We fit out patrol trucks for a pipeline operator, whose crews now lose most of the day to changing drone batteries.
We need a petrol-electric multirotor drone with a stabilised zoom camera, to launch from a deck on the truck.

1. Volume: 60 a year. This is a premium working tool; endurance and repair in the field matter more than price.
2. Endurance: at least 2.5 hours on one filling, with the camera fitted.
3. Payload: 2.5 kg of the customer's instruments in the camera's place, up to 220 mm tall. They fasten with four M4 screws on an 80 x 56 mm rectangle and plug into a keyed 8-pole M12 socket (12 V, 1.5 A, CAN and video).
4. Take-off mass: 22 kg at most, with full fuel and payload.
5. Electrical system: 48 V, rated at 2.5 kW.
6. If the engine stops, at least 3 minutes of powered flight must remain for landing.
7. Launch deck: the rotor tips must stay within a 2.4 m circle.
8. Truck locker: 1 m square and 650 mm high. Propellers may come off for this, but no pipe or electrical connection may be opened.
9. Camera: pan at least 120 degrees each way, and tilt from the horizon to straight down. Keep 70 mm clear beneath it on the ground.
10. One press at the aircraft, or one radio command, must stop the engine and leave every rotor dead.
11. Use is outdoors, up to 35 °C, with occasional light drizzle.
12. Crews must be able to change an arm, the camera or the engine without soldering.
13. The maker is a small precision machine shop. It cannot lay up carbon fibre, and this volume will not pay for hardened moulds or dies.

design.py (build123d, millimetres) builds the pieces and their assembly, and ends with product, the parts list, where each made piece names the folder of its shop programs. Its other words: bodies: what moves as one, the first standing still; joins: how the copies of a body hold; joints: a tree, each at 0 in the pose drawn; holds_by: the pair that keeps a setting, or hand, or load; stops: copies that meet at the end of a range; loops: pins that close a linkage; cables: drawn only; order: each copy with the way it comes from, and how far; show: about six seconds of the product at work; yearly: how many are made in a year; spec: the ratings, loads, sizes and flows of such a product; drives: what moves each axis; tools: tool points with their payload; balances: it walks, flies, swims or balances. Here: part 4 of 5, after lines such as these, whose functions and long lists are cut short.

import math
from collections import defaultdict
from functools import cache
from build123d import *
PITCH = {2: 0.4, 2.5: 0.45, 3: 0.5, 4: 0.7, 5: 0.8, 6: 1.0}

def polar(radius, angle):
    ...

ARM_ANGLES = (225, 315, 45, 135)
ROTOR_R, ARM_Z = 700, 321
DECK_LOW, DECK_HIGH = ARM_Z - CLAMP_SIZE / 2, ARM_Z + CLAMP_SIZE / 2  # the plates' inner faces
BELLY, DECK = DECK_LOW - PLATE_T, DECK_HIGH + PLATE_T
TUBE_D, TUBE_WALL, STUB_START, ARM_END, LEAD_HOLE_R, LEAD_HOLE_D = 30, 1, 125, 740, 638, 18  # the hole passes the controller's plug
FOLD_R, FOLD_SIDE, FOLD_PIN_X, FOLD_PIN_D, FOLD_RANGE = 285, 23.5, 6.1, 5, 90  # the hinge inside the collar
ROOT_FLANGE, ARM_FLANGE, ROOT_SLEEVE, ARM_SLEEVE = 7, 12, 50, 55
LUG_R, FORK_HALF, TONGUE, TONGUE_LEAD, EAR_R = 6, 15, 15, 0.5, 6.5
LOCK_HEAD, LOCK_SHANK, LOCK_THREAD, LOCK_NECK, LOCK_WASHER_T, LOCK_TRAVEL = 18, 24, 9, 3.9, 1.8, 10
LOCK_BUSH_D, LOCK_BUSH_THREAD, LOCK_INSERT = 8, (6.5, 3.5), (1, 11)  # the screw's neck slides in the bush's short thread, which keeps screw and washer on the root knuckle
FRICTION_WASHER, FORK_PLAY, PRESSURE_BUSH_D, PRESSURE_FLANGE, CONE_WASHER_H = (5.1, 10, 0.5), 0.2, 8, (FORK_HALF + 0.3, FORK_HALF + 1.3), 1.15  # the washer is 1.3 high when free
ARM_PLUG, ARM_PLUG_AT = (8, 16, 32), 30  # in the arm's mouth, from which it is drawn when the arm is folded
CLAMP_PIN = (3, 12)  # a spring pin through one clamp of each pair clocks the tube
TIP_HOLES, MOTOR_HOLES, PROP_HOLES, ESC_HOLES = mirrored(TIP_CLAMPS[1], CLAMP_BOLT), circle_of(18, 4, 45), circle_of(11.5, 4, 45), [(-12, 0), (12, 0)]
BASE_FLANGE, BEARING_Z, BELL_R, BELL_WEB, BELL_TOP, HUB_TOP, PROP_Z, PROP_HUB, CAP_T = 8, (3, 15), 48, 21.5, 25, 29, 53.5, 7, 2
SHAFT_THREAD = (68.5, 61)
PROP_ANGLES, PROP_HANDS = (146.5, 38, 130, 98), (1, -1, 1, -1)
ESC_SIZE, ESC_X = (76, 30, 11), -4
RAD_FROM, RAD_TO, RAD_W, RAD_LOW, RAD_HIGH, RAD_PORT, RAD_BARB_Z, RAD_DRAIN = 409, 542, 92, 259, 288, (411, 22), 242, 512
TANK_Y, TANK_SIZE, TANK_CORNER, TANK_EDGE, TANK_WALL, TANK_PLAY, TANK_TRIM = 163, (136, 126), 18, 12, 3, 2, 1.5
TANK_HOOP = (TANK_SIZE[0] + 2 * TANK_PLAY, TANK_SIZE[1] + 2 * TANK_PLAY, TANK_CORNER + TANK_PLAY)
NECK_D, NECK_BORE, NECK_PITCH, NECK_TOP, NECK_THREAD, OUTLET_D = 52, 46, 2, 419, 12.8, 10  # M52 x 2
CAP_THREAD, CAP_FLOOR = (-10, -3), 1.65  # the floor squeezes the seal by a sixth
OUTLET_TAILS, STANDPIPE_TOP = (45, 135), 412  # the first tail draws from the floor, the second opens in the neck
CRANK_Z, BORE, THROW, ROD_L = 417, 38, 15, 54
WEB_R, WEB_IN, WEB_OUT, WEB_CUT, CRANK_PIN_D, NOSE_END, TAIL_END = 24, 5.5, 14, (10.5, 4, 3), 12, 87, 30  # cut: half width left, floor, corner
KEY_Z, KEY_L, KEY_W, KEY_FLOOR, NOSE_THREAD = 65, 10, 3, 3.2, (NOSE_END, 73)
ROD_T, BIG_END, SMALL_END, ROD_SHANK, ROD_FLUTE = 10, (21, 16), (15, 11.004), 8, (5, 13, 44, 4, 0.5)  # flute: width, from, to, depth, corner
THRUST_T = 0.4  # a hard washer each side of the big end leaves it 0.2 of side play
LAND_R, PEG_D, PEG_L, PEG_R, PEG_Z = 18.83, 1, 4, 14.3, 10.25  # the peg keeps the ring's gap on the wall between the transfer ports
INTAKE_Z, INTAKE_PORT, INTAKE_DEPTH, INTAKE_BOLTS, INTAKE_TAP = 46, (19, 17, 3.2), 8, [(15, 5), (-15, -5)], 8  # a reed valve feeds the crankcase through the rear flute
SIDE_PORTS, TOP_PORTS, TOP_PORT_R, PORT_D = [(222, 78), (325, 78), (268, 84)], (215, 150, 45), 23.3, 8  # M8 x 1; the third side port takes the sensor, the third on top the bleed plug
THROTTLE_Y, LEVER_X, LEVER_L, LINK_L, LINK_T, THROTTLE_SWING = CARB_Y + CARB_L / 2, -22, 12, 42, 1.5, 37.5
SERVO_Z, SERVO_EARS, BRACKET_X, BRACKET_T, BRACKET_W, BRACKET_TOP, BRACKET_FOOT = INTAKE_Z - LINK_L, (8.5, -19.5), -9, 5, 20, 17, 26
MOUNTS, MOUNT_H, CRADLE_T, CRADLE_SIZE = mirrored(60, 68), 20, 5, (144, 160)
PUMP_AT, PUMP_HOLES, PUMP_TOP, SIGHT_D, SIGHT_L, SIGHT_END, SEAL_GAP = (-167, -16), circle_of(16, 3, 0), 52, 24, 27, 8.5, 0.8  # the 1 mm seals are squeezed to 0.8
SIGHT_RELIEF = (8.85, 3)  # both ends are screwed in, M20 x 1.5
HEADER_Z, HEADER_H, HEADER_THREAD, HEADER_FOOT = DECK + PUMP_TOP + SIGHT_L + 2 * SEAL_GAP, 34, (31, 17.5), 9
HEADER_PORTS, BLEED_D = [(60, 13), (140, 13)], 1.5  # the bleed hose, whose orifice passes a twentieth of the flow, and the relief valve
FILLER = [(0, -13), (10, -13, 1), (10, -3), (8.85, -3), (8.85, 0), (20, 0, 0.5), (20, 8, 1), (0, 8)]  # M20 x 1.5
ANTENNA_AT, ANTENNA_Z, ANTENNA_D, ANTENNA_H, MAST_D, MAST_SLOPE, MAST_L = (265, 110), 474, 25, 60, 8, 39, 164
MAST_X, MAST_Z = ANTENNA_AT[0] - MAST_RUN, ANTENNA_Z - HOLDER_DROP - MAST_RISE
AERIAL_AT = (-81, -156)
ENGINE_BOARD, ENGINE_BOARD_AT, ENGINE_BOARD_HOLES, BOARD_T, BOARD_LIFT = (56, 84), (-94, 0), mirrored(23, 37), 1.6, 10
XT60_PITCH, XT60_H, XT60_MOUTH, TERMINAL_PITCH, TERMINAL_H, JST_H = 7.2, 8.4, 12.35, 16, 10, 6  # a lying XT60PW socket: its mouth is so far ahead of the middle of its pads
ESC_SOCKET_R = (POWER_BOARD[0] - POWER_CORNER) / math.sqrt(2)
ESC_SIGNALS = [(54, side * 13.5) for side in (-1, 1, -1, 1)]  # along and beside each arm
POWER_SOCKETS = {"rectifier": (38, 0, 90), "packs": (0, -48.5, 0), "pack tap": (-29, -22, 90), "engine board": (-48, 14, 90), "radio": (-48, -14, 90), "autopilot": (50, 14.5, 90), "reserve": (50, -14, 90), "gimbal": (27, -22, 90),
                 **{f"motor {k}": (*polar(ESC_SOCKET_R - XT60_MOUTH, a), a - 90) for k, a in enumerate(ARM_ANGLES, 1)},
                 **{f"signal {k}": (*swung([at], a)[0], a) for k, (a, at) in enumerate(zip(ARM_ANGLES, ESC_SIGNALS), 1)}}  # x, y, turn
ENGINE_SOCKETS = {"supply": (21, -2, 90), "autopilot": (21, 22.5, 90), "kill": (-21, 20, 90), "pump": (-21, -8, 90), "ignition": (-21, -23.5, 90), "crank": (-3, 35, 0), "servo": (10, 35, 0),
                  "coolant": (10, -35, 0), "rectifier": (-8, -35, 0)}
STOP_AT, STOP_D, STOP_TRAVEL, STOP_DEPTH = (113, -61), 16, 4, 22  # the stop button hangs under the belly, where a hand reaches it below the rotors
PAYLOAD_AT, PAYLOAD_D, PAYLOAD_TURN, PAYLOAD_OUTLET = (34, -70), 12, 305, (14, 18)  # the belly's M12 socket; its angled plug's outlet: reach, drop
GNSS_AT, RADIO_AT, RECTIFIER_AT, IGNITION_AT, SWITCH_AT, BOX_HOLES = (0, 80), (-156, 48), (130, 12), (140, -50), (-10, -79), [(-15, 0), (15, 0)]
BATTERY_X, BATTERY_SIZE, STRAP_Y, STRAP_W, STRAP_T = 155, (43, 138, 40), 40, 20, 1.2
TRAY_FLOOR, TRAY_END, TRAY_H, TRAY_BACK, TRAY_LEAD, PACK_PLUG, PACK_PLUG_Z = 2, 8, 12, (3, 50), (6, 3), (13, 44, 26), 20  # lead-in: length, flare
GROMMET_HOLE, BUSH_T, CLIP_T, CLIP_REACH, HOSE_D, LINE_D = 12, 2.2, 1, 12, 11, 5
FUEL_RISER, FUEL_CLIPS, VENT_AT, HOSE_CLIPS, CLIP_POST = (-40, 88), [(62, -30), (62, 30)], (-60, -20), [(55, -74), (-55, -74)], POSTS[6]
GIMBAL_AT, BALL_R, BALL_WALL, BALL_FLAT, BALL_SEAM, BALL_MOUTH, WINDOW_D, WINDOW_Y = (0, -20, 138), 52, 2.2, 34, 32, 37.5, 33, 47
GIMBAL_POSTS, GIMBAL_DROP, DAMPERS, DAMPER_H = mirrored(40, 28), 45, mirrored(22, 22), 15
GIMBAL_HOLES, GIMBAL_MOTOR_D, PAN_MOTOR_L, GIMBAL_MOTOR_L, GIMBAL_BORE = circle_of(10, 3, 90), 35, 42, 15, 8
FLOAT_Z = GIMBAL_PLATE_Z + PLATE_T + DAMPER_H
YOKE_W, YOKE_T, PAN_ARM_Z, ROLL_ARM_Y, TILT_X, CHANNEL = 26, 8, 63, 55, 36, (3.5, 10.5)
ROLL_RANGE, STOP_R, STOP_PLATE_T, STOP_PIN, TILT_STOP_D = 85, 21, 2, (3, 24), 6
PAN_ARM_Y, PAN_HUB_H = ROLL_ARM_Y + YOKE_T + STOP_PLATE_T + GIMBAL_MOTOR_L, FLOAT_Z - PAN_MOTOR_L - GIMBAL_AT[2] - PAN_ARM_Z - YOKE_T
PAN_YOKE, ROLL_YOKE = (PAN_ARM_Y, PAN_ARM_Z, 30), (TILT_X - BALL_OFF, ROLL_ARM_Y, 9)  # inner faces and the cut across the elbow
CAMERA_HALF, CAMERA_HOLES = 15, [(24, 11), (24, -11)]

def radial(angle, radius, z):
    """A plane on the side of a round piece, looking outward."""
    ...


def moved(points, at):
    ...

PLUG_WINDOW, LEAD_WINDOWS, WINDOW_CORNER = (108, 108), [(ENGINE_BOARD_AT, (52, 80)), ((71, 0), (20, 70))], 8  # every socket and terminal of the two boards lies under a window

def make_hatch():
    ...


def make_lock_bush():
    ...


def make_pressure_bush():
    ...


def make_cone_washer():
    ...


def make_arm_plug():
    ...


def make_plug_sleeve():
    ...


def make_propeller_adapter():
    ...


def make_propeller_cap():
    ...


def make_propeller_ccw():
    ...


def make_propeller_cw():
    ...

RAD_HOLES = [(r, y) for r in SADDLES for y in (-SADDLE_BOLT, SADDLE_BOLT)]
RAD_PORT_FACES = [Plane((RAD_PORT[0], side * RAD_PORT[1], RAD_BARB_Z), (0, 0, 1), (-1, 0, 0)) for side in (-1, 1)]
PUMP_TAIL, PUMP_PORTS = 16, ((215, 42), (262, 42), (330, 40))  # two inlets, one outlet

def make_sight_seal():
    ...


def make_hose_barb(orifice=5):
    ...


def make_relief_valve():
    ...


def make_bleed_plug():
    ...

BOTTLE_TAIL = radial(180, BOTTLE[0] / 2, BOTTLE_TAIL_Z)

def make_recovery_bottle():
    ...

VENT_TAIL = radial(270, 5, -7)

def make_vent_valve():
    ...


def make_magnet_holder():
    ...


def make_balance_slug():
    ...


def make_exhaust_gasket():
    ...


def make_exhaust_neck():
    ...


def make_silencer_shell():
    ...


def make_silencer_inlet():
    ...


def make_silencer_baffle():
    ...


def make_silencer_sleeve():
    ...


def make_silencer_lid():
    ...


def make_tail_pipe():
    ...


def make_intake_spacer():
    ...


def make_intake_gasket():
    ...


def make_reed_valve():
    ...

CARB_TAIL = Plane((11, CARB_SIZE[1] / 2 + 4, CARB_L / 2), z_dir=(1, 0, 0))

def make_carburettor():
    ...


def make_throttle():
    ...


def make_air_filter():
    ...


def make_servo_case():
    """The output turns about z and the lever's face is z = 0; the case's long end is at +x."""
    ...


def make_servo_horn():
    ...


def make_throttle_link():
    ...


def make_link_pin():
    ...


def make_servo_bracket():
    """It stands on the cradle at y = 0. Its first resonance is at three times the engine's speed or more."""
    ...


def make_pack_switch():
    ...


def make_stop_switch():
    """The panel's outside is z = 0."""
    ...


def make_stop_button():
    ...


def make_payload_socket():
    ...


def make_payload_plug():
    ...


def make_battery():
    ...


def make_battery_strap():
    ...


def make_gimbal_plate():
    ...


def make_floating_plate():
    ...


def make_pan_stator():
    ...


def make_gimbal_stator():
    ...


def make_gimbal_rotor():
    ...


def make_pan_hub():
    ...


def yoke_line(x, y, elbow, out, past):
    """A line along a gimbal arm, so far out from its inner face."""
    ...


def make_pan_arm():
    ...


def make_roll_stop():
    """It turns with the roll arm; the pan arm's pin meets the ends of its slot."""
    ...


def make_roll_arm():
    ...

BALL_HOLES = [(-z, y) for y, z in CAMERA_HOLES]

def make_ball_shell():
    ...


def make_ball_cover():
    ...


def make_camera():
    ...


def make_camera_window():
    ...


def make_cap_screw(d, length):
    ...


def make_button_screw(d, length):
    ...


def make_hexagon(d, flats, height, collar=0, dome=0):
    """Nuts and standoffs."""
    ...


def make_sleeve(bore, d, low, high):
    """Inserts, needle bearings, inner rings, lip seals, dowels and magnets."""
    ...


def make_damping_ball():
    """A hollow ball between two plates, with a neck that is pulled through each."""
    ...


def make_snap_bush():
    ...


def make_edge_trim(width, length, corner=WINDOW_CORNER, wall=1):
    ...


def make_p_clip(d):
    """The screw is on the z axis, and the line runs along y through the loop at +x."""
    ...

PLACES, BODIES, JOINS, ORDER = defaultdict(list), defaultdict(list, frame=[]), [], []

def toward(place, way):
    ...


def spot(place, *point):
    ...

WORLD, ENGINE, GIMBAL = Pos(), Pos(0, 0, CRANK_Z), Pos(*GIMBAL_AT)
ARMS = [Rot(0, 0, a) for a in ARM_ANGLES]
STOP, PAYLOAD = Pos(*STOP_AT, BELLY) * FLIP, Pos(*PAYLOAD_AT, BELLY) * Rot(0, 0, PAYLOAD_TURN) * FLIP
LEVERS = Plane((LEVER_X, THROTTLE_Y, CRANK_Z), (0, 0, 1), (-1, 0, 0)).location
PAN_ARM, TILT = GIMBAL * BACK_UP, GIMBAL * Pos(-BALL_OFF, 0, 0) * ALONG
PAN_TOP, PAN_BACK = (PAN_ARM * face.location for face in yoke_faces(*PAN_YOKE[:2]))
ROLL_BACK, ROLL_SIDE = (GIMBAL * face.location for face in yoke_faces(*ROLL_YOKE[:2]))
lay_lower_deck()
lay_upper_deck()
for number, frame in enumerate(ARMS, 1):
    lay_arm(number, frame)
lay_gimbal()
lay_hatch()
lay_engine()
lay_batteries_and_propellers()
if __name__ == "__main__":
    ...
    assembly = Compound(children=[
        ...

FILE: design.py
        *[at * make_servo_bracket() for at in PLACES["Servo bracket"]],  # Servo bracket
        *[at * make_servo_case() for at in PLACES["Servo case"]],  # Servo case
        *[at * make_servo_horn() for at in PLACES["Servo horn"]],  # Servo horn
        *[at * make_intake_spacer() for at in PLACES["Intake spacer"]],  # Intake spacer
        *[at * make_carburettor() for at in PLACES["Carburettor"]],  # Carburettor
        *[at * make_throttle() for at in PLACES["Throttle"]],  # Throttle
        *[at * make_air_filter() for at in PLACES["Air filter"]],  # Air filter
        *[at * make_throttle_link() for at in PLACES["Throttle link"]],  # Throttle link
        *[at * make_link_pin() for at in PLACES["Link pin"]],  # Link pin
        *[at * make_silencer_shell() for at in PLACES["Silencer shell"]],  # Silencer shell
        *[at * make_silencer_baffle() for at in PLACES["Silencer baffle"]],  # Silencer baffle
        *[at * make_silencer_inlet() for at in PLACES["Silencer inlet"]],  # Silencer inlet
        *[at * make_exhaust_neck() for at in PLACES["Exhaust neck"]],  # Exhaust neck
        *[at * make_silencer_lid() for at in PLACES["Silencer lid"]],  # Silencer lid
        *[at * make_tail_pipe() for at in PLACES["Tail pipe"]],  # Tail pipe
        *[at * make_exhaust_gasket() for at in PLACES["Exhaust gasket"]],  # Exhaust gasket
        *[at * make_floating_plate() for at in PLACES["Floating plate"]],  # Floating plate
        *[at * make_pan_stator() for at in PLACES["Pan stator"]],  # Pan stator
        *[at * make_gimbal_rotor() for at in PLACES["Pan rotor"]],  # Pan rotor
        *[at * make_damping_ball() for at in PLACES["Gimbal damper"]],  # Gimbal damper
        *[at * make_gimbal_plate() for at in PLACES["Gimbal plate"]],  # Gimbal plate
        *[at * make_pan_hub() for at in PLACES["Pan hub"]],  # Pan hub
        *[at * make_pan_arm() for at in PLACES["Pan arm"]],  # Pan arm
        *[at * make_ball_shell() for at in PLACES["Ball shell"]],  # Ball shell
        *[at * make_camera_window() for at in PLACES["Camera window"]],  # Camera window
        *[at * make_gimbal_rotor() for at in PLACES["Gimbal rotor"]],  # Gimbal rotor
        *[at * make_gimbal_stator() for at in PLACES["Gimbal stator"]],  # Gimbal stator
        *[at * make_camera() for at in PLACES["Camera"]],  # Camera
        *[at * make_ball_cover() for at in PLACES["Ball cover"]],  # Ball cover
        *[at * make_roll_arm() for at in PLACES["Roll arm"]],  # Roll arm
        *[at * make_battery() for at in PLACES["Battery"]],  # Battery
        *[at * make_battery_strap() for at in PLACES["Battery strap"]],  # Battery strap
        *[at * make_propeller_adapter() for at in PLACES["Propeller adapter"]],  # Propeller adapter
        *[at * make_propeller_adapter() for at in PLACES["Black propeller adapter"]],  # Black propeller adapter
        *[at * make_propeller_ccw() for at in PLACES["Propeller CCW"]],  # Propeller CCW
        *[at * make_propeller_cap() for at in PLACES["Propeller cap"]],  # Propeller cap
        *[at * make_hexagon(6, 10, 5, dome=5.5) for at in PLACES["Dome nut M6"]],  # Dome nut M6
        *[at * make_propeller_cw() for at in PLACES["Propeller CW"]],  # Propeller CW
        *[at * make_snap_bush() for at in PLACES["Snap bush"]],  # Snap bush
        *[at * make_edge_trim(*LEAD_WINDOWS[0][1]) for at in PLACES["Long edge trim"]],  # Long edge trim
        *[at * make_edge_trim(*LEAD_WINDOWS[1][1]) for at in PLACES["Short edge trim"]],  # Short edge trim
        *[at * make_sleeve(6, GIMBAL_BORE + 0.2, 0, BUSH_T) for at in PLACES["Cable bush"]],  # Cable bush
        *[at * make_p_clip(HOSE_D) for at in PLACES["Hose clip"]],  # Hose clip
        *[at * make_p_clip(LINE_D) for at in PLACES["Fuel line clip"]],  # Fuel line clip
        *[at * make_relief_valve() for at in PLACES["Relief valve"]],  # Relief valve
        *[at * make_sleeve(5.4, 9, 0, LOCK_WASHER_T) for at in PLACES["Lock washer"]],  # Lock washer
        *[at * make_balance_slug() for at in PLACES["Balance slug"]],  # Balance slug
        *[at * make_sleeve(0, PEG_D, 0, PEG_L) for at in PLACES["Ring peg"]],  # Ring peg
        *[at * make_intake_gasket() for at in PLACES["Intake gasket"]],  # Intake gasket
        *[at * make_silencer_sleeve() for at in PLACES["Silencer sleeve"]],  # Silencer sleeve
        *[at * make_sleeve(4.4, 7.6, 0, LOCK_WASHER_T) for at in PLACES["Silencer washer"]],  # Silencer washer
        *[at * make_reed_valve() for at in PLACES["Reed valve"]],  # Reed valve
        *[at * make_magnet_holder() for at in PLACES["Magnet holder"]],  # Magnet holder
        *[at * make_lock_bush() for at in PLACES["Lock bush"]],  # Lock bush
        *[at * make_sleeve(5, LOCK_BUSH_D, *LOCK_INSERT) for at in PLACES["Thread insert"]],  # Thread insert
        *[at * make_pressure_bush() for at in PLACES["Pressure bush"]],  # Pressure bush
        *[at * make_sleeve(*FRICTION_WASHER[:2], 0, FRICTION_WASHER[2]) for at in PLACES["Friction washer"]],  # Friction washer
        *[at * make_cone_washer() for at in PLACES["Cone washer"]],  # Cone washer
        *[at * make_arm_plug() for at in PLACES["Arm plug"]],  # Arm plug
        *[at * make_plug_sleeve() for at in PLACES["Plug sleeve"]],  # Plug sleeve
        *[at * make_stop_switch() for at in PLACES["Stop switch"]],  # Stop switch
        *[at * make_stop_button() for at in PLACES["Stop button"]],  # Stop button
        *[at * make_hexagon(STOP_D, 19, 3) for at in PLACES["Switch nut"]],  # Switch nut
        *[at * make_payload_socket() for at in PLACES["Payload socket"]],  # Payload socket
        *[at * make_hexagon(PAYLOAD_D, 15, 3) for at in PLACES["Socket nut"]],  # Socket nut
        *[at * make_payload_plug() for at in PLACES["Payload plug"]],  # Payload plug
        *[at * make_recovery_bottle() for at in PLACES["Recovery bottle"]],  # Recovery bottle
        *[at * make_bleed_plug() for at in PLACES["Bleed plug"]],  # Bleed plug
        *[at * make_sleeve(CRANK_PIN_D + 0.1, BIG_END[0], 0, THRUST_T) for at in PLACES["Thrust washer"]],  # Thrust washer
        *[at * make_sleeve(1.8, CLAMP_PIN[0], 0, CLAMP_PIN[1]) for at in PLACES["Spring pin"]],  # Spring pin
        *[at * make_edge_trim(*TANK_HOOP, TANK_TRIM) for at in PLACES["Tank trim"]],  # Tank trim
        *[at * make_vent_valve() for at in PLACES["Vent valve"]],  # Vent valve
        *[at * make_pack_switch() for at in PLACES["Pack switch"]],  # Pack switch
        *[at * make_hatch() for at in PLACES["Hatch"]],  # Hatch
        *[at * make_sight_seal() for at in PLACES["Sight seal"]],  # Sight seal
        *[at * make_hose_barb(BLEED_D) for at in PLACES["Bleed barb"]],  # Bleed barb
        *[at * make_roll_stop() for at in PLACES["Roll stop"]],  # Roll stop
        *[at * make_sleeve(0, STOP_PIN[0], 0, STOP_PIN[1]) for at in PLACES["Stop pin"]],  # Stop pin
        *[at * make_button_screw(4, 12) for at in PLACES["Button screw M4x12"]],  # Button screw M4x12
        *[at * make_cap_screw(3, 30) for at in PLACES["Cap screw M3x30"]],  # Cap screw M3x30
        *[at * make_button_screw(4, 10) for at in PLACES["Button screw M4x10"]],  # Button screw M4x10
        *[at * make_button_screw(3, 8) for at in PLACES["Button screw M3x8"]],  # Button screw M3x8
        *[at * make_button_screw(3, 10) for at in PLACES["Button screw M3x10"]],  # Button screw M3x10
        *[at * make_button_screw(3, 6) for at in PLACES["Button screw M3x6"]],  # Button screw M3x6
        *[at * make_button_screw(3, 4) for at in PLACES["Button screw M3x4"]],  # Button screw M3x4
        *[at * make_button_screw(6, 8) for at in PLACES["Button screw M6x8"]],  # Button screw M6x8
        *[at * make_button_screw(4, 35) for at in PLACES["Button screw M4x35"]],  # Button screw M4x35
        *[at * make_button_screw(3, 14) for at in PLACES["Button screw M3x14"]],  # Button screw M3x14
        *[at * make_button_screw(3, 18) for at in PLACES["Button screw M3x18"]],  # Button screw M3x18
        *[at * make_cap_screw(4, 45) for at in PLACES["Cap screw M4x45"]],  # Cap screw M4x45
        *[at * make_cap_screw(4, 14) for at in PLACES["Cap screw M4x14"]],  # Cap screw M4x14
        *[at * make_button_screw(3, 12) for at in PLACES["Button screw M3x12"]],  # Button screw M3x12
        *[at * make_cap_screw(3, 10) for at in PLACES["Cap screw M3x10"]],  # Cap screw M3x10
        *[at * make_cap_screw(3, 8) for at in PLACES["Cap screw M3x8"]],  # Cap screw M3x8
        *[at * make_cap_screw(5, 14) for at in PLACES["Cap screw M5x14"]],  # Cap screw M5x14
        *[at * make_cap_screw(2, 6) for at in PLACES["Cap screw M2x6"]],  # Cap screw M2x6
        *[at * make_cap_screw(4, 50) for at in PLACES["Cap screw M4x50"]],  # Cap screw M4x50
        *[at * make_cap_screw(4, 70) for at in PLACES["Cap screw M4x70"]],  # Cap screw M4x70
        *[at * make_button_screw(6, 10) for at in PLACES["Button screw M6x10"]],  # Button screw M6x10
        *[at * make_button_screw(2.5, 8) for at in PLACES["Button screw M2.5x8"]],  # Button screw M2.5x8
        *[at * make_cap_screw(2.5, 25) for at in PLACES["Cap screw M2.5x25"]],  # Cap screw M2.5x25
        *[at * make_button_screw(2.5, 6) for at in PLACES["Button screw M2.5x6"]],  # Button screw M2.5x6
        *[at * make_button_screw(2.5, 12) for at in PLACES["Button screw M2.5x12"]],  # Button screw M2.5x12
        *[at * make_button_screw(2.5, 14) for at in PLACES["Button screw M2.5x14"]],  # Button screw M2.5x14
        *[at * make_cap_screw(3, 40) for at in PLACES["Cap screw M3x40"]],  # Cap screw M3x40
    ])

# ---------------------------------------------------------------- leads and hoses
HOSE, FUEL_LINE, RED, ORANGE, BLACK = "#d6d6da plastic", "#d9c25a plastic", "#c8321e plastic", "#f0782a plastic", "black rubber"


def run(d, finish, *stretches):
    """A lead or hose through stretches of (body, place, points); at each point it heads from the one before to the one after."""
    points = [(body, Vector(spot(place, *p))) for body, place, path in stretches for p in path]
    legs = [(b[1] - a[1]).normalized() for a, b in zip(points, points[1:])]
    ways = [(a + b).normalized() for a, b in zip(legs[:1] + legs, legs + legs[-1:])]
    return {"d": d, "finish": finish, "through": [[body, [round(v, 2) for v in p], [round(v, 3) for v in way]] for (body, p), way in zip(points, ways)]}


def fixed(*path, place=WORLD):
    return "frame", place, path


def tail(place, length):
    """Where a hose leaves a barb that stands on this place."""
    return fixed((0, 0, length), (0, 0, length + 6), place=place)


def backward(stretch):
    return stretch[0], stretch[1], stretch[2][::-1]


BOARD_TOP = DECK_LOW + BOARD_LIFT + BOARD_T


def plug(socket, sockets=POWER_SOCKETS, pin=0):
    """Where a lead leaves its plug on a board, and a point above it. pin: +1 or -1 for a pair of screw terminals."""
    x, y, angle = sockets[socket]
    x, y = moved([polar(pin * TERMINAL_PITCH / 2, angle)], moved([(x, y)], ENGINE_BOARD_AT)[0] if sockets is ENGINE_SOCKETS else (x, y))[0]
    return [(x, y, BOARD_TOP + (TERMINAL_H if pin else JST_H) + rise) for rise in (0, 4)]


def arm_leads(k, arm):
    body, leads, esc_z, mouth_z = f"arm {k}", [], BELLY - ESC_SIZE[2] / 2, BOARD_TOP + XT60_H / 2
    esc_in, esc_out = (ROTOR_R + ESC_X + side * ESC_SIZE[0] / 2 for side in (-1, 1))
    (signal_r, beside), near, far = ESC_SIGNALS[k - 1], FOLD_R + ARM_PLUG_AT, FOLD_R + ARM_PLUG_AT + ARM_PLUG[2]
    for d, finish, y, lift, phase in ((4, RED, 2.2, 0, 0), (4, BLACK, -2.2, 0, 180), (2, BLACK, 0, 3.2, 90)):
        contact = math.copysign(XT60_PITCH / 2, y) if y else 0
        start = ([(ESC_SOCKET_R, contact, mouth_z), (ESC_SOCKET_R + 20, contact, mouth_z), (104, y, ARM_Z - 3)] if d > 2 else
                 [(signal_r, beside, BOARD_TOP + JST_H), (signal_r + 1, beside, BOARD_TOP + JST_H + 4), (66, 0.8 * beside, ARM_Z + 2), (104, 0, ARM_Z + 3)])
        coil = [(STUB_START + 25 + 12 * n, *moved([polar(9, phase + 90 * n)], (0, ARM_Z))[0]) for n in range(9)]  # two loose turns in the stub pay out 50 as the arm folds
        leads.append(run(d, finish, fixed(*start, (STUB_START, y, ARM_Z + lift), *coil, (FOLD_R - 12, y, ARM_Z + lift), place=arm),
                         (body, arm, [(near - 6, contact, ARM_Z + lift), (near, contact, ARM_Z + lift)])))
        leads.append(run(d, finish,
                         (body, arm, [(far, contact, ARM_Z + lift), (far + 20, contact, ARM_Z + lift), (LEAD_HOLE_R - 40, y, ARM_Z + 3 + lift), (LEAD_HOLE_R - 8 + lift, y, ARM_Z + lift), (LEAD_HOLE_R + lift, y, ARM_Z - 12),
                                      (LEAD_HOLE_R + lift, y, ARM_Z - 18), (LEAD_HOLE_R + 6 + lift, y, esc_z + 3 + lift), (esc_in, y, esc_z + lift)])))
    for n in (-1, 0, 1):
        leads.append(run(3, ORANGE, (body, arm, [(esc_out, 4 * n - 5, esc_z - 2 * n), (esc_out + 10, 4 * n, esc_z + 5 - 3 * n), (esc_out + 10, 16 + n, 302 - 3.5 * n), (ROTOR_R + 34, 26.5, 306 - 3.5 * n),
                                                 (ROTOR_R + 14 - 2 * n, 26, 310 - 3 * n), (ROTOR_R - 4 * n, 26, 330), (ROTOR_R - 4 * n, 28.5, DECK - 3), (ROTOR_R - 4 * n, 30, DECK + 5.5)])))
    tip = [(30, 0, DECK + 5.5), (36, 0, DECK + 2.4), (47, -1, DECK + 0.5), (58, -8, DECK - 6), (49, -16, DECK - 10), (39, -20, DECK - 19), (38, -21, ARM_Z - 10), (41, -18, BELLY + 3), (40, -13, esc_z + 2)]
    return leads + [run(3, BLACK, (body, arm, [*[(ROTOR_R + x, y, z) for x, y, z in tip], (esc_out, -12, esc_z)]))]  # the winding's thermistor


def radiator_hose(k, side):
    """From under the hinge, where folding only bends a hose, to a radiator's barb."""
    y = side * RAD_PORT[1]
    return f"arm {k}", ARMS[k - 1], [(FOLD_R + FOLD_PIN_X, FOLD_SIDE + 14 * (side > 0), 259 + 9 * side), (RAD_PORT[0] - 36, y, RAD_BARB_Z), (RAD_PORT[0] - 18, y, RAD_BARB_Z)]


def through_clip(clip, d, reach):
    """Points along a line in its clip."""
    return fixed(*[(CLIP_REACH, y, d / 2 + CLIP_T) for y in (-reach, 0, reach)], place=clip)

def coolant_hoses():
    elbows = [place * radial(0, 4, 9).location for place in PLACES["Hose elbow"]]
    *_, left, right = PLACES["Hose barb"]
    ports = [backward(tail(Pos(*PUMP_AT, DECK) * radial(angle, 22, z).location, PUMP_TAIL)) for angle, z in PUMP_PORTS]
    near, far = ARMS[:2]
    first, second, third = (through_clip(clip, HOSE_D, 8) for clip in PLACES["Hose clip"])
    return [run(HOSE_D, HOSE, tail(left, 18), fixed((-70, -52, 484), (-94, -54, 445), (-108, -49, 404)), ports[2]),
            run(HOSE_D, HOSE, tail(elbows[0], 17), fixed((-78, -48, 522), (-116, -64, 472), (-138, -76, 420), (-158, -104, 378)), fixed((220, -44, 356), (230, -48, 318), (234, -22, 288), (254, 20, 279), place=near), radiator_hose(1, 1)),
            run(HOSE_D, HOSE, tail(right, 18), fixed((72, -48, 476), (106, -68, 430), (150, -90, 385), (188, -102, 348)), fixed((216, 60, 304), (246, 52, 282), place=far), radiator_hose(2, 1)),
            run(HOSE_D, HOSE, backward(radiator_hose(1, -1)), fixed((250, -14, 258), place=near), fixed((-212, -124, 298), (-202, -110, 358), (-180, -84, 388)), ports[1]),
            run(HOSE_D, HOSE, backward(radiator_hose(2, -1)), fixed((225, -16, 262), (170, -32, 268), place=far), fixed((86, -98, 279)), first, second, fixed((-92, -81, 286), (-120, -81, 286)), third,
                fixed((-196, -92, 294), (-220, -86, 322), (-230, -74, 360), (-222, -55, 386)), ports[0]),  # it rises beside the left pack's way out
            run(HOSE_D, HOSE, tail(elbows[1], 17), fixed((-76, 37, 526), (-104, 43, 487), (-127, 35, 451)), backward(tail(PLACES["Bleed barb"][0], 18))),
            run(LINE_D, BLACK, tail(PLACES["Relief valve"][0] * radial(180, 3, 9).location, 14), fixed((-191, 12, 400), (-184, 38, 380), (-164, 58, 373)),
                backward(tail(PLACES["Recovery bottle"][0] * BOTTLE_TAIL.location, 14)))]


def fuel_lines():
    """The sealed tanks are in series: the carburettor draws from the rear one, which refills from the front one, which breathes through the vent valve.
    The vent is open whenever the aircraft is upright, so neither tank holds pressure, and warm fuel swells back into the front one. Both standpipes end above
    the fuel, so none runs from an open filler, or between the tanks when the aircraft tilts."""
    (front_floor, front_neck), (rear_floor, rear_neck) = ([tail(place * radial(angle, 5, -15).location, 14) for angle in OUTLET_TAILS] for place in PLACES["Tank outlet"])
    feed, vent = backward(tail(PLACES["Carburettor"][0] * CARB_TAIL.location, 14)), backward(tail(PLACES["Vent valve"][0] * VENT_TAIL.location, 14))
    riser, clips = fixed(*[(*FUEL_RISER, z) for z in (BELLY - 14, BELLY, DECK, DECK + 32)]), [backward(through_clip(clip, LINE_D, 8)) for clip in PLACES["Fuel line clip"]]
    return [run(LINE_D, FUEL_LINE, rear_floor, fixed((-30, 112, 236), (-39, 92, 254)), riser, fixed((-48, 78, 425), (-52, 62, 466)), feed),
            run(LINE_D, FUEL_LINE, front_floor, fixed((42, -112, 236), (70, -74, 266)), *clips, fixed((70, 74, 266), (42, 112, 236)), backward(rear_neck)),
            run(LINE_D, FUEL_LINE, front_neck, fixed((-40, -112, 236), (-57, -82, 256), (-60, -62, 280)), vent)]


def mast_lead(side, mast):
    return run(2.5, BLACK, fixed((side * ANTENNA_AT[0], ANTENNA_AT[1], ANTENNA_Z - 4.5)), fixed((0, 0, MAST_L - 4), (0, 0, MAST_L - 20), (0, 0, 20), (0, 0, 3), (0, 0, -1.5), place=mast),
               fixed((side * (MAST_X - 3), ANTENNA_AT[1], MAST_Z - 5), (side * (MAST_X - 3), ANTENNA_AT[1], DECK), (side * (MAST_X - 3.5), ANTENNA_AT[1], DECK_HIGH), (side * (MAST_X - 10), ANTENNA_AT[1] - 3, DECK_HIGH - 5), (side * 128, 92, 339), (side * 124, 70, 341), (side * 100, 56, 339), (side * 62, 62, 334), (side * 44, 78, 312), (side * 30, 80, 303)))


def gimbal_leads():
    x, y, z = GIMBAL_AT
    depth = YOKE_W / 2 - CHANNEL[1] + 1.6

    def along(size):
        (_, top), first, second, (side, _) = yoke_line(*size, YOKE_T / 2, 0)
        return [(0, top + 9, 0), (0.5, top + 3, 0.5), (1.4, top + 0.4, 2.4), (4, top, depth), (7, top, depth), (first[0] - 9, top, depth), (first[0] - 4, top, depth),
                ((first[0] + second[0]) / 2, (first[1] + second[1]) / 2, depth), (side, second[1] - 4, depth), (side, second[1] - 9, depth),
                (side, 10, depth), (side, 4, depth), (side - 0.4, 1.4, 2.4), (side - 3, 0.5, 0.5), (side - 9, 0, 0)]

    socket = lambda shift: [(PAYLOAD_AT[0] + shift, PAYLOAD_AT[1], BELLY + rise) for rise in (18, 9)]
    outlet = lambda shift: fixed(*[(PAYLOAD_OUTLET[0] + out, -shift, PAYLOAD_OUTLET[1]) for out in (0, 6)], place=PAYLOAD)
    return [run(3, BLACK, fixed(*plug("gimbal"), (27, -31, 326), (27, -48, 327), (30, -64, 321), *socket(-1.5))),  # 12 V
            run(2.5, BLACK, fixed((-126, 43, 357), (-117, 39, 357), (-106, 28, 349), (-98, 12, 340), (-60, -22, 341), (-20, -44, 341), (16, -54, 340), (33, -67, 326), *socket(1.5))),  # CAN and video, to the radio
            *[run(d, BLACK, outlet(shift), fixed((12 + shift, -39, 282), (x + 3 + shift, y - 6, 281), (x + shift, y, FLOAT_Z + 8), (x + shift, y, FLOAT_Z))) for d, shift in ((3, -1.5), (2.5, 1.5))],  # both go on from the plug
            run(2, BLACK, ("pan", WORLD, [(x, y, FLOAT_Z - PAN_MOTOR_L)]), ("pan", PAN_ARM, along(PAN_YOKE)), ("roll", GIMBAL, along(ROLL_YOKE)), ("tilt", TILT, [(0, 0, CAMERA_HALF)]))]


def pack_lead(side, upper):
    """From a pack's plug round the pack's front end. The upper pole is plus on the left pack and minus on the right; a link joins the two."""
    x, z = BATTERY_X + (BATTERY_SIZE[0] + PACK_PLUG[0]) / 2, DECK_LOW + TRAY_FLOOR + PACK_PLUG_Z + (6.5 if upper else -6.5)
    top = 336 if upper else 328
    return [(side * a, b, c) for a, b, c in ((x, -PACK_PLUG[1] / 2, z), (x, -38, z + 1), (x, -62, top - 2), (x - 3, -72, top), (x - 15, -75, top), (x - 42, -74.5, top), (112, -67, top), (84, -68, top))]


def deck_leads():
    box, engine, (switch_x, switch_y), switch_top = DECK + 8, lambda socket: plug(socket, ENGINE_SOCKETS), SWITCH_AT, DECK_LOW + 16
    leads = [run(4, finish, fixed((36, -39, z), (52, -34, z - 3), (70, y - 12, 380), (76, y, 366), (85, y + 4, box))) for finish, z, y in ((BLACK, 410, -4), (BLACK, 404, -11), (BLACK, 398, -18))]
    leads += [run(5, finish, fixed((85, y, box), (76, y, 354), (67, y - 3, 341), (50, pin * 8 + 4, 334), *plug("rectifier", pin=pin)[::-1])) for finish, y, pin in ((RED, 22, 1), (BLACK, 12, -1))]
    leads += [run(5.5, RED, fixed(*pack_lead(1, False), (68, -70, 329), (58, -80, 322), (42, -86, 308), (switch_x + 32, switch_y - 7, 305))),
              run(5.5, RED, fixed((8, switch_y - 3, switch_top), (8, switch_y - 3, switch_top + 5), (8, -65, 335), *plug("packs", pin=1)[::-1])),
              run(5.5, BLACK, fixed(*pack_lead(1, True), (60, -78, 335), (30, -88, 336), (-30, -88, 336), (-60, -78, 335), *pack_lead(-1, True)[::-1])),
              run(5.5, BLACK, fixed(*pack_lead(-1, False), (-52, -64, 330), (-23, -56, 333), *plug("packs", pin=-1)[::-1])),
              run(6, "#9a9a9e plastic", tail(PLACES["Plug cap"][0] * radial(0, 7, 38).location, 12), fixed((46, -16, 538), (68, -22, 500), (84, -34, 440), (116, -47, 392), (122, -50, DECK + 22))),
              run(2, BLACK, fixed((*AERIAL_AT, BELLY + 14), (-81, -152, 328), (-82, -134, 350), (-98, -96, 354), (-126, -24, 353), (-135, 20, 354), (-137, 33, 354)))]
    stop = lambda side, z: (STOP_AT[0] - 6, STOP_AT[1] + side, z)
    signals = [
        [*plug("engine board"), (-60, 7, 328), *engine("supply")[::-1]],  # 12 V to the engine board
        [*plug("autopilot"), (58, 14.5, 323), (65, 14.5, 313), (73, 14.5, 309)],  # 5 V and the four rotor signals, autopilot
        [*plug("reserve"), (58, -14, 323), (65, -14, 313), (73, -14, 309)],  # its second 5 V
        [(-20, switch_y + 6, switch_top), (-20, switch_y + 7, switch_top + 5), (-24, -55, 324), (-29, -31, 326), *plug("pack tap")[::-1]],  # the packs' voltage from ahead of the switch
        [(73, 42, 310), (66, 40, 318), (50, 44, 332), (0, 50, 337), (-56, 42, 334), *engine("autopilot")[::-1]],  # CAN, autopilot to engine board
        [(98, 47, 308), (96, 55, 306), (80, 62, 301), (58, 76, 301), (30, 80, 303)],  # satellite receiver to autopilot, which feeds it
        [(-126, 43, 352), (-117, 38, 353), (-108, 32, 348), (-96, 33, 340), (-40, 56, 341), (50, 54, 339), (76, 46, 326), (80, 42, 315)],  # radio to autopilot, data only
        [*plug("radio"), (-56, -10, 330), (-84, 8, 337), (-106, 21, 345), (-117, 33, 356), (-126, 39, 357)],  # the radio's own 12 V
        [(-126, 36, 352), (-118, 29, 353), (-110, 16, 344), (-94, -8, 335), (-60, -40, 336), (0, -40, 338), (60, -52, 326), (90, -58, 317), stop(3, 317)],  # its two kill contacts, to the stop switch
        [*engine("kill"), (-106, 12, 328), (-62, -22, 326), (0, -36, 329), (56, -48, 322), (88, -56, 313), stop(3, 313)],  # the ignition's plus, to the stop switch and back
        [(switch_x + 32, switch_y - 1, 310), (36, switch_y - 1, 314), (56, -72, 311), (90, -64, 315), stop(-3, 315)],  # the pack switch's enable loop
        [*engine("pump"), (-112, -10, 336), (-112, -12, 350), (-128, -14, 358), (-146, -16, 358)],  # pump
        [*engine("ignition"), (-104, -28, 334), (-50, -34, 337), (52, -30, 339), (70, -25, 346), (82, -38, 356), (110, -48, 357)],  # ignition supply and trigger
        [*engine("crank"), (-95, 32, 340), (-90, 32, 365), (-50, 42, 392), (-24, 44.3, 412), (-14, 44.3, CRANK_Z), (-6, 44.3, CRANK_Z)],  # crank sensor
        [*engine("servo"), (-83, 33, 338), (-77, 38, 368), (-58, 68, 386), (-10, 80, 388), (5, 68, 396), (5, THROTTLE_Y + 3, 404)],  # throttle servo
        [*engine("coolant"), (-88, -28, 340), (-80, -30, 390), (-50, -40, 460), (-20, -52, 496), (-1.5, -39, CRANK_Z + SIDE_PORTS[2][1])],  # coolant sensor
        [*engine("rectifier"), (-94, -34, 330), (-40, -28, 333), (50, -24, 335), (71, -8, 347), (85, -4, 352)],  # CAN to the rectifier and starter
    ]
    return leads + [run(2.5, BLACK, fixed(*path)) for path in signals]


# ---------------------------------------------------------------- the product
def thread(d, start, end, male=False, pitch=None, plane=Plane.XY, at=((0, 0),)):
    return [{"male": male, "d": d, "pitch": pitch or PITCH[d], "from": spot(plane.location, *p, start), "to": spot(plane.location, *p, end)} for p in at]


def made(name, material, finish, **more):
    return {name: {"folder": name.lower().replace(" ", "_"), "material": material, "finish": finish, **more}}


def unit(sold_as, material, finish, grams, threads=None, **more):
    return {"bought": sold_as, "material": material, "finish": finish, "grams": grams, **({"threads": threads} if threads else {}), **more}


LAMINATE, ALLOY, STRONG_ALLOY, SOFT_ALLOY, STEEL = "phenolic laminate", "aluminium 6061-T6", "aluminium 7075-T6", "aluminium 1050-H14", "mild steel S235"
CARBON, ANODISED, CREAM, GREY = "#1b1d1c plastic", "black anodised", "#e2d5ae plastic", "#c4c4ca plastic"
LIFT_MOTOR = "frameless outrunner motor 8410 with thermistor, 100 rpm/V, 48 V, 45 A peak"
STOP_SWITCH = "latching emergency stop switch 16 mm, twist to release, two break contacts 250 V 3 A, IP65"
GENERATOR = "frameless outrunner motor 9320 as starter and generator, N42SH magnets, 230 rpm/V, 48 V, 2.7 kW, three numbered leads with 4 mm bullet plugs"
CARBURETTOR, SERVO = "diaphragm carburettor with fuel pump, 16 mm butterfly", "digital micro servo, metal gears, 5 V, 0.45 N m"
PAN_MOTOR, GIMBAL_MOTOR = "gimbal motor 35 x 42 with encoder, driver and slip ring, 12 V, 0.15 N m", "gimbal motor 35 x 15 with encoder and driver, hollow shaft, 12 V, 0.1 N m"
BOX_THREADS, PORT_THREAD = thread(3, 0, 6, at=BOX_HOLES), thread(PORT_D, 0, -4.5, True, 1)
STATOR_THREADS, ROTOR_THREADS = thread(2.5, 0, -6, at=GIMBAL_HOLES), thread(2.5, 0, 4.2, at=GIMBAL_HOLES)
UNSCREWED = 360 * LOCK_TRAVEL / PITCH[5]  # out of its insert, a lock screw slides back against the thread of its bush


def in_line(k):
    """The turn that lays propeller k along its arm."""
    return (ARM_ANGLES[k - 1] - PROP_ANGLES[k - 1] + 90) % 180 - 90


def arm_joints(k, arm):
    following, outward = k % 4 + 1, toward(arm, (1, 0, 0))
    freed = {f"lock {k}": UNSCREWED, f"rotor {k}": in_line(k), f"rotor {following}": in_line(following)}
    return [{"name": f"lock {k}", "type": "screw", "on": "frame", "moves": f"lock {k}", "at": spot(arm, FOLD_R, -FOLD_SIDE, ARM_Z), "axis": [-v for v in outward], "pitch": PITCH[5], "range": [0, UNSCREWED]},
            {"name": f"fold {k}", "type": "hinge", "on": "frame", "moves": f"arm {k}", "at": spot(arm, FOLD_R + FOLD_PIN_X, FOLD_SIDE, ARM_Z), "axis": [0, 0, 1], "range": [0, FOLD_RANGE],
             "after": freed, "holds_by": [f"Friction washer-{2 * k - 1}", f"Root knuckle-{k}"]},  # spread, the lock screw holds it as well
            {"name": f"rotor {k}", "type": "hinge", "on": f"arm {k}", "moves": f"rotor {k}", "at": spot(arm, ROTOR_R, 0, DECK + BEARING_Z[1]), "axis": [0, 0, 1]}]


def flight(turns, crank, parked=False, **more):
    return {**{f"rotor {k}": 360 * turns * hand + parked * in_line(k) for k, hand in enumerate(PROP_HANDS, 1)}, "crank": 360 * crank, **more}


product = {
    "name": "Petrol-electric quadcopter",
    "yearly": 60,
    "pieces": {
        **made("Lower plate", STRONG_ALLOY, ANODISED), **made("Upper plate", STRONG_ALLOY, ANODISED), **made("Motor plate", STRONG_ALLOY, ANODISED), **made("Controller plate", LAMINATE, CARBON),
        **made("Gimbal plate", LAMINATE, CARBON), **made("Floating plate", LAMINATE, CARBON), **made("Intake spacer", LAMINATE, "brown plastic"), **made("Hatch", ALLOY, ANODISED),
        **made("Plain clamp", ALLOY, ANODISED), **made("Tapped clamp", ALLOY, ANODISED), **made("Frame post", ALLOY, ANODISED),
        **made("Leg socket", ALLOY, ANODISED), **made("Leg", ALLOY, ANODISED), **made("Mast", STRONG_ALLOY, ANODISED),
        **made("Arm stub", STRONG_ALLOY, ANODISED), **made("Arm tube", STRONG_ALLOY, ANODISED), **made("Root knuckle", STRONG_ALLOY, ANODISED),
        **made("Arm knuckle", STRONG_ALLOY, ANODISED, threads=thread(LOCK_BUSH_D, 0, ARM_FLANGE, pitch=1, at=[(0, -FOLD_SIDE)])),
        **made("Lock bush", "alloy steel 42CrMo4", "blackened steel", threads=thread(5, *LOCK_BUSH_THREAD)),
        **made("Lock screw", "alloy steel 42CrMo4", "blackened steel", threads=thread(5, -LOCK_SHANK, LOCK_THREAD - LOCK_SHANK, True)),
        **made("Pressure bush", "stainless steel 303", "stainless steel"), **made("Tube plug", "ASA", "#2a2c2b plastic"),
        **made("Motor base", ALLOY, ANODISED), **made("Motor bell", STRONG_ALLOY, ANODISED), **made("Propeller adapter", ALLOY, "aluminium"), **made("Propeller cap", ALLOY, ANODISED),
        "Black propeller adapter": {"folder": "propeller_adapter", "material": ALLOY, "finish": ANODISED},  # the colour tells the clockwise rotors
        **made("Motor shaft", "stainless steel 303", "stainless steel", threads=thread(6, *SHAFT_THREAD, True)),
        **made("Radiator saddle", "ASA", CREAM), **made("Radiator strap", "ASA", CREAM),
        **made("Header", ALLOY, ANODISED, threads=thread(20, *HEADER_THREAD, pitch=1.5) + thread(20, 0, HEADER_FOOT, pitch=1.5)),
        **made("Filler cap", ALLOY, "aluminium", threads=thread(20, FILLER[0][1], FILLER[2][1], True, 1.5)),
        **made("Sight tube", "PPSU", "#c9c9d2 plastic", threads=thread(20, -SIGHT_END, -SIGHT_RELIEF[1], True, 1.5) + thread(20, SIGHT_L + SIGHT_END, SIGHT_L + SIGHT_RELIEF[1], True, 1.5)),
        **made("Filler seal", "rubber EPDM", "black rubber"), **made("Sight seal", "rubber EPDM", "black rubber"),
        **made("Fuel tank", "HDPE", "#cfc8c8 plastic", threads=thread(NECK_D, NECK_TOP, NECK_TOP - NECK_THREAD, True, NECK_PITCH)),
        **made("Tank cap", "acetal (POM)", "#f57a14 plastic", threads=thread(NECK_D, *CAP_THREAD, pitch=NECK_PITCH)), **made("Cap seal", "rubber NBR", "black rubber"),
        **made("Crankcase half", ALLOY, "aluminium"), **made("Rear crank", "alloy steel 42CrMo4", "steel"),
        **made("Front crank", "alloy steel 42CrMo4", "steel", threads=thread(10, *NOSE_THREAD, True, 1)),
        **made("Crank pin", "bearing steel 100Cr6", "steel"), **made("Piston pin", "bearing steel 100Cr6", "steel"),
        **made("Connecting rod", "case-hardening steel 16MnCr5", "steel"), **made("Piston", "aluminium A356", "aluminium"), **made("Cylinder", ALLOY, "aluminium"),
        **made("Water jacket", ALLOY, "aluminium"), **made("Magnet holder", "stainless steel 303", "stainless steel"),
        **made("Base gasket", SOFT_ALLOY, "aluminium"), **made("Exhaust gasket", SOFT_ALLOY, "aluminium"),
        **made("Intake gasket", "card", "card"),
        **made("Exhaust neck", STEEL, "black paint"), **made("Silencer shell", STEEL, "black paint"), **made("Silencer inlet", STEEL, "black paint"), **made("Silencer sleeve", STEEL, "black paint"),
        **made("Silencer baffle", STEEL, "black paint"), **made("Silencer lid", STEEL, "black paint"), **made("Tail pipe", STEEL, "black paint"),
        **made("Servo bracket", ALLOY, "aluminium"), **made("Throttle link", "stainless steel 304", "stainless steel"), **made("Engine cradle", ALLOY, "aluminium"),
        **made("Stator carrier", ALLOY, "aluminium"), **made("Generator ring", STEEL, "#66702c paint"), **made("Generator hub", STRONG_ALLOY, ANODISED), **made("Sensor cover", ALLOY, ANODISED),
        **made("Battery tray", "ASA", "black plastic"), **made("Mast foot", "ASA", "black plastic"), **made("Antenna holder", "ASA", "black plastic"),
        **made("Power board", "FR4", "green plastic"), **made("Engine board", "FR4", "green plastic"),
        **made("Pan hub", ALLOY, "aluminium"), **made("Pan arm", ALLOY, "aluminium"), **made("Roll arm", ALLOY, "aluminium"), **made("Roll stop", ALLOY, "aluminium"),
        **made("Ball shell", "resin", GREY), **made("Ball cover", "resin", GREY),
        "Propeller CCW": unit("carbon propeller 30 x 10.5, anticlockwise", "carbon fibre", "#232826 plastic", 100),
        "Propeller CW": unit("carbon propeller 30 x 10.5, clockwise", "carbon fibre", "#232826 plastic", 100),
        "Motor stator": unit(LIFT_MOTOR, "electrical steel and copper", "copper", 215), "Motor magnets": unit(LIFT_MOTOR, "steel and NdFeB", "steel", 90),
        "Generator stator": unit(GENERATOR, "electrical steel and copper", "copper", 560), "Generator magnets": unit(GENERATOR, "NdFeB", "steel", 90),
        "Speed controller": unit("brushless speed controller 60 A, 12S, in an aluminium case, with bullet sockets for the phases", "aluminium", "aluminium", 75, thread(3, 0, -6, at=ESC_HOLES)),
        "Rectifier": unit("active rectifier and starter, 60 V 80 A, CAN, finned case, with 4 mm bullet sockets (60 A) for the phases", "aluminium", ANODISED, 260, BOX_THREADS),
        "Ignition box": unit("capacitor discharge ignition 12 V 6 W, open-collector trigger", "aluminium", "aluminium", 95, BOX_THREADS),
        "Radio": unit("control, telemetry and video radio with encoder and two non-latching kill relays (one make, one break contact), 12 V 4 W", "aluminium", ANODISED, 45, BOX_THREADS),
        "Pack switch": unit("solid-state anti-spark main switch 60 V, 120 A steady and 300 A peak, with 150 A fuse, live tap and an enable loop that must be closed anew after plugging in", "aluminium", ANODISED, 70, BOX_THREADS),
        "Stop switch": unit(STOP_SWITCH, "PA6", "black plastic", 9, thread(STOP_D, 0, -11, True, 1)), "Stop button": unit(STOP_SWITCH, "PA6", RED, 3),
        "Switch nut": unit("panel nut M16x1, 19 across flats", "brass", "steel", 3, thread(STOP_D, 0, 3, pitch=1)),
        "Payload socket": unit("keyed panel socket M12, 8 poles, 2 A a pole", "brass", "steel", 9, thread(PAYLOAD_D, 0, -9, True, 1) + thread(PAYLOAD_D, 2, 10, True, 1)),
        "Socket nut": unit("panel nut M12x1, 15 across flats", "brass", "steel", 2, thread(PAYLOAD_D, 0, 3, pitch=1)),
        "Payload plug": unit("keyed angled plug M12, 8 poles, with coupling nut", "TPU", "black plastic", 10, thread(PAYLOAD_D, 3, 10.6, pitch=1)),
        "Arm plug": unit("keyed in-line plug and socket of XT60 size, two 60 A poles and two signal pins", "PA6", "yellow plastic", 8),
        "Plug sleeve": unit("slit foam sleeve 28 x 24", "foam", "dark grey plastic", 0.5),
        "Satellite receiver": unit("dual-antenna RTK satellite receiver, 5 V 1 W", "aluminium", ANODISED, 35, BOX_THREADS),
        "Autopilot": unit("autopilot with gyros, accelerometers, barometer and two supply inputs, 5 V 3 W", "ABS", "black plastic", 75),
        "Autopilot pad": unit("self-adhesive damping foam pad 40 x 90 x 4", "foam", "dark grey plastic", 2),
        "Satellite antenna": unit("helical satellite antenna 25 x 60", "PC", "black plastic", 22),
        "Radio aerial": unit("stub aerial with bulkhead socket M6", "TPE", "black plastic", 9, thread(6, 0, 9, True)),
        "Battery": unit("lithium polymer pack 6S 22.2 V 4 Ah 45C with protection, thermistor and QS8 socket (110 A steady, 300 A peak)", "lithium polymer", "dark grey plastic", 560),
        "Battery strap": unit("hook-and-loop battery strap 20 x 250", "fabric", "black plastic", 4, flexible=True),
        "Radiator": unit("brazed aluminium radiator 135 x 92 x 29 with two M8x1 ports", "aluminium", "black paint", 190,
                         thread(3, DECK_LOW, DECK_LOW - 8, at=RAD_HOLES) + [t for face in RAD_PORT_FACES for t in thread(PORT_D, 0, -6, pitch=1, plane=face)]),
        "Coolant pump": unit("brushless coolant pump 12 V 10 W, twin-inlet top with compression fittings and an M20x1.5 port", "PPS", "#b9b9be plastic", 110,
                             thread(3, 0, 7, at=PUMP_HOLES) + thread(20, PUMP_TOP, PUMP_TOP - HEADER_FOOT, pitch=1.5)),
        "Bleed barb": unit("compression hose barb M8x1 for hose 7 x 11, with a 1.5 mm orifice", "aluminium", "aluminium", 4, PORT_THREAD),
        "Hose barb": unit("compression hose barb M8x1 for hose 7 x 11", "aluminium", "aluminium", 4, PORT_THREAD),
        "Hose elbow": unit("swivel compression hose elbow M8x1 for hose 7 x 11", "aluminium", "aluminium", 7, thread(PORT_D, 0, -6, True, 1)),
        "Relief valve": unit("pressure and vacuum valve M8x1 with hose tail, lets out at 1 bar and back in at 30 mbar", "brass", "blackened steel", 9, PORT_THREAD),
        "Recovery bottle": unit("coolant recovery bottle 35 ml with dip tube, vented cap and two M3 inserts", "PP", "#cfc8c8 plastic", 18, BOX_THREADS),
        "Bleed plug": unit("screw plug DIN 908 M8x1 with a captive FKM seal", "aluminium", "aluminium", 1.5, thread(PORT_D, 0, -5, True, 1)),
        "Coolant sensor": unit("NTC temperature sensor M8x1", "brass", "blackened steel", 6, PORT_THREAD),
        "Crank sensor": unit("on-axis magnetic angle sensor M8x1, 5 V", "brass", "blackened steel", 6, PORT_THREAD),
        "Tank outlet": unit("push-in tank outlet with strainer, standpipe and two clamped tails for fuel line 3 x 5", "rubber NBR", "black rubber", 10),
        "Vent valve": unit("open tank vent with flame gauze and a rollover ball that shuts past 60 degrees, stud M6", "aluminium", "aluminium", 6, thread(6, 0, 9, True)),
        "Reed valve": unit("reed valve 16 x 14 with two petals and a rubber-coated flange", "aluminium", "black rubber", 9),
        "Carburettor": unit(CARBURETTOR, "aluminium", "aluminium", 90), "Throttle": unit(CARBURETTOR, "brass", "brass", 6, thread(2, 0, -2.5, at=[(0, LEVER_L)])),
        "Servo case": unit(SERVO, "PA6", "black plastic", 16), "Servo horn": unit(SERVO, "aluminium", "aluminium", 2, thread(2, 0, -2.5, at=[(0, LEVER_L)])),
        "Link pin": unit("brass shoulder screw 3 x 1.8, M2", "brass", "brass", 0.4, thread(2, 0, -2.4, True)),
        "Air filter": unit("foam air filter 40 x 22 with rubber neck 21 and clip", "rubber NBR", "black rubber", 12),
        "Spark plug": unit("spark plug M10x1, reach 9.5, 14 across flats", "steel and ceramic", "steel", 16, thread(10, 0, -9.5, True, 1)),
        "Plug cap": unit("shielded spark plug cap for a 14 mm hexagon, with a split steel shell on the braid of its lead", "silicone", "#b4b4b4 plastic", 22),
        "Piston ring": unit("piston ring 38 x 1.5, notched for a peg", "cast iron", "steel", 2, flexible=True), "Ring peg": unit("coiled spring pin ISO 8750 1 x 4", "spring steel", "steel", 0.02),
        "Balance slug": unit("ground tungsten alloy slug 10 x 8.5", "tungsten", "steel", 12),
        "Lock washer": unit("wedge-lock washer pair M5, 5.4 x 9 x 1.8", "alloy steel", "zinc steel", 0.5), "Silencer washer": unit("wedge-lock washer pair M4, 4.4 x 7.6 x 1.8", "alloy steel", "zinc steel", 0.4),
        "Thread insert": unit("solid thread insert M5, outside M8x1, 10 long", "alloy steel", "zinc steel", 2.2, thread(5, *LOCK_INSERT) + thread(LOCK_BUSH_D, *LOCK_INSERT, True, 1)),
        "Friction washer": unit("bronze shim washer 5 x 10 x 0.5", "phosphor bronze", "brass", 0.3), "Cone washer": unit("conical spring washer DIN 6796 M4, 4.3 x 9 x 1", "spring steel", "blackened steel", 0.4),
        "Thrust washer": unit("hardened and silvered big-end thrust washer 12 x 21 x 0.4", "bearing steel", "steel", 0.7),
        "Spring pin": unit("slotted spring pin ISO 8752 3 x 12", "spring steel", "blackened steel", 0.4),
        "Pin clip": unit("bore circlip DIN 472 8 x 0.8, groove 8.4 x 0.9", "spring steel", "blackened steel", 0.1, flexible=True),
        "Shaft circlip": unit("shaft circlip DIN 471 12 x 1, groove 11.5 x 1.1", "spring steel", "blackened steel", 0.5, flexible=True),
        "Big end bearing": unit("crank-pin needle cage KZK 12 x 16 x 10, silvered, guided by the rod's eye", "bearing steel", "steel", 4),
        "Small end bearing": unit("piston-pin needle cage KBK 8 x 11 x 10", "bearing steel", "steel", 2),
        "Crank seal": unit("rotary shaft seal 12 x 22 x 5, type A, FKM", "rubber FKM", "black rubber", 3),
        "Key": unit("parallel key DIN6885 A 3 x 3 x 10, steel C45", "steel C45", "steel", 0.7),
        "Engine mount": unit("rubber buffer mount 20 x 20 M6, two tapped holes", "rubber NR", "black rubber", 17, thread(6, 0, 6) + thread(6, MOUNT_H, MOUNT_H - 6)),
        "Gimbal damper": unit("hollow silicone damping ball 17 x 17 for 8 mm holes, 150 g, 0.8 N/mm", "silicone", "black rubber", 1.6),
        "Fold pin": unit("shoulder screw 5 x 30, M4", "alloy steel", "blackened steel", 7, thread(4, -2 * FORK_HALF - 0.1, -2 * FORK_HALF - 8.1, True)),
        "Gimbal standoff": unit("hexagon standoff M4 x 45, female-female, 7 across flats, aluminium", "aluminium", ANODISED, 4, thread(4, 0, 12) + thread(4, GIMBAL_DROP, GIMBAL_DROP - 12)),
        "Board standoff": unit("brass board pillar M3 x 10, tapped through", "brass", "brass", 1.7, thread(3, 0, BOARD_LIFT)),
        "Pan stator": unit(PAN_MOTOR, "aluminium and copper", ANODISED, 85, STATOR_THREADS), "Pan rotor": unit(PAN_MOTOR, "aluminium", ANODISED, 18, ROTOR_THREADS),
        "Gimbal stator": unit(GIMBAL_MOTOR, "aluminium and copper", ANODISED, 32, STATOR_THREADS), "Gimbal rotor": unit(GIMBAL_MOTOR, "aluminium", ANODISED, 16, ROTOR_THREADS),
        "Camera": unit("10x zoom block camera with inertial sensor, 12 V 3 W", "aluminium and glass", "black plastic", 90, thread(2.5, CAMERA_HALF, CAMERA_HALF - 6, at=BALL_HOLES) + thread(2.5, -CAMERA_HALF, 6 - CAMERA_HALF)),
        "Camera window": unit("coated glass window 33 x 2", "glass", "#10140f plastic", 4),
        "Foot": unit("rubber ferrule for 18 mm tube", "rubber EPDM", "black rubber", 7), "Grommet": unit("split rubber grommet 18 x 9.5", "rubber EPDM", "black rubber", 1.4),
        "Snap bush": unit("nylon snap-in grommet for a 12 mm hole, bore 9.5, 3 mm panel", "PA6", "black plastic", 0.4, flexible=True),
        "Long edge trim": unit("rubber edge trim for 3 mm sheet, 250 long", "rubber EPDM", "black rubber", 2.5, flexible=True),
        "Short edge trim": unit("rubber edge trim for 3 mm sheet, 166 long", "rubber EPDM", "black rubber", 2, flexible=True),
        "Tank trim": unit("rubber edge trim for 3 mm sheet, 506 long", "rubber NBR", "black rubber", 8, flexible=True),
        "Cable bush": unit("silicone cable bush 8 x 6", "silicone", "black rubber", 0.1),
        "Hose clip": unit("nylon P-clip 11 mm, M4", "PA6", "black plastic", 0.6), "Fuel line clip": unit("nylon P-clip 5 mm, M4", "PA6", "black plastic", 0.3),
        **{f"Bearing {size} {ring} ring": {"bought": f"BEARING {size} {kind}", "material": "bearing steel", "finish": "steel"} for size, kind in ((6801, "ZZ C3"), (6001, "C4")) for ring in ("outer", "inner")},
        "Barrel O-ring": {"bought": "ORING 53.7x1.5", "material": "rubber FKM"}, "Head O-ring": {"bought": "ORING 33x1.5", "material": "rubber FKM"}, "Dowel": {"bought": "ISO2338 4x12"}, "Stop pin": {"bought": "ISO2338 3x24"},
        "Trigger magnet": unit("samarium-cobalt disc magnet 6 x 3, magnetised across, 250 C", "SmCo", "steel", 0.7),
        "Lock nut M3": {"bought": "ISO10511 M3"}, "Lock nut M4": {"bought": "ISO10511 M4"}, "Thin nut M6": {"bought": "ISO4035 M6"}, "Crank nut": {"bought": "ISO10511 M10x1"},
        "Dome nut M6": unit("self-locking dome nut DIN 986 M6, nylon insert", "zinc steel", "zinc steel", 3, thread(6, 0, 7.5)), "Insert M3": {"bought": "INSERT M3x5"},
        **{name: {"bought": ("ISO4762 " if name.startswith("Cap") else "ISO7380 ") + name.split()[-1], "finish": "blackened steel"} for name in PLACES if name.startswith(("Cap screw", "Button screw"))},
    },
    "bodies": dict(BODIES),
    "joins": JOINS,
    "joints": [
        *[joint for k, arm in enumerate(ARMS, 1) for joint in arm_joints(k, arm)],
        {"name": "stop", "type": "slide", "on": "frame", "moves": "stop", "at": spot(STOP, 0, 0, 0), "axis": [0, 0, 1], "range": [0, STOP_TRAVEL], "holds_by": ["Stop button-1", "Stop switch-1"]},
        {"name": "crank", "type": "hinge", "on": "frame", "moves": "crank", "at": [0, 0, CRANK_Z], "axis": [0, -1, 0]},
        {"name": "big end", "type": "hinge", "on": "crank", "moves": "rod", "at": [0, 0, CRANK_Z + THROW], "axis": [0, -1, 0]},
        {"name": "piston", "type": "slide", "on": "frame", "moves": "piston", "at": [0, 0, CRANK_Z + THROW + ROD_L], "axis": [0, 0, 1]},
        {"name": "servo", "type": "hinge", "on": "frame", "moves": "servo", "at": spot(LEVERS, SERVO_Z, 0, 0), "axis": [1, 0, 0], "range": [-THROTTLE_SWING, THROTTLE_SWING]},
        {"name": "link", "type": "hinge", "on": "servo", "moves": "link", "at": spot(LEVERS, SERVO_Z, LEVER_L, 0), "axis": [1, 0, 0]},
        {"name": "throttle", "type": "hinge", "on": "frame", "moves": "throttle", "at": spot(LEVERS, INTAKE_Z, 0, 0), "axis": [1, 0, 0]},
        {"name": "pan", "type": "hinge", "on": "frame", "moves": "pan", "at": spot(PAN_TOP, 0, 0, PAN_HUB_H + 5), "axis": [0, 0, 1], "range": [-150, 150]},
        {"name": "roll", "type": "hinge", "on": "pan", "moves": "roll", "at": spot(ROLL_BACK, 0, 0, 5), "axis": [0, 1, 0], "range": [-ROLL_RANGE, ROLL_RANGE]},
        {"name": "tilt", "type": "hinge", "on": "roll", "moves": "tilt", "at": spot(TILT, 0, 0, TILT_X - 10), "axis": [1, 0, 0], "range": [-90, 90]},
    ],
    "stops": [{"joint": f"fold {k}", "at": at, "between": [f"Arm knuckle-{k}", f"Root knuckle-{k}"]} for k in range(1, 5) for at in (0, FOLD_RANGE)]
             + [{"joint": joint, "at": side * at, "between": pair} for joint, at, pair in (("roll", ROLL_RANGE, ["Roll stop-1", "Stop pin-1"]), ("tilt", 90, ["Ball shell-1", "Roll arm-1"])) for side in (-1, 1)],
    "loops": [{"between": ["rod", "piston"], "at": [0, 0, CRANK_Z + THROW + ROD_L], "axis": [0, 1, 0]}, {"between": ["link", "throttle"], "at": spot(LEVERS, INTAKE_Z, LEVER_L, 0), "axis": [1, 0, 0]}],
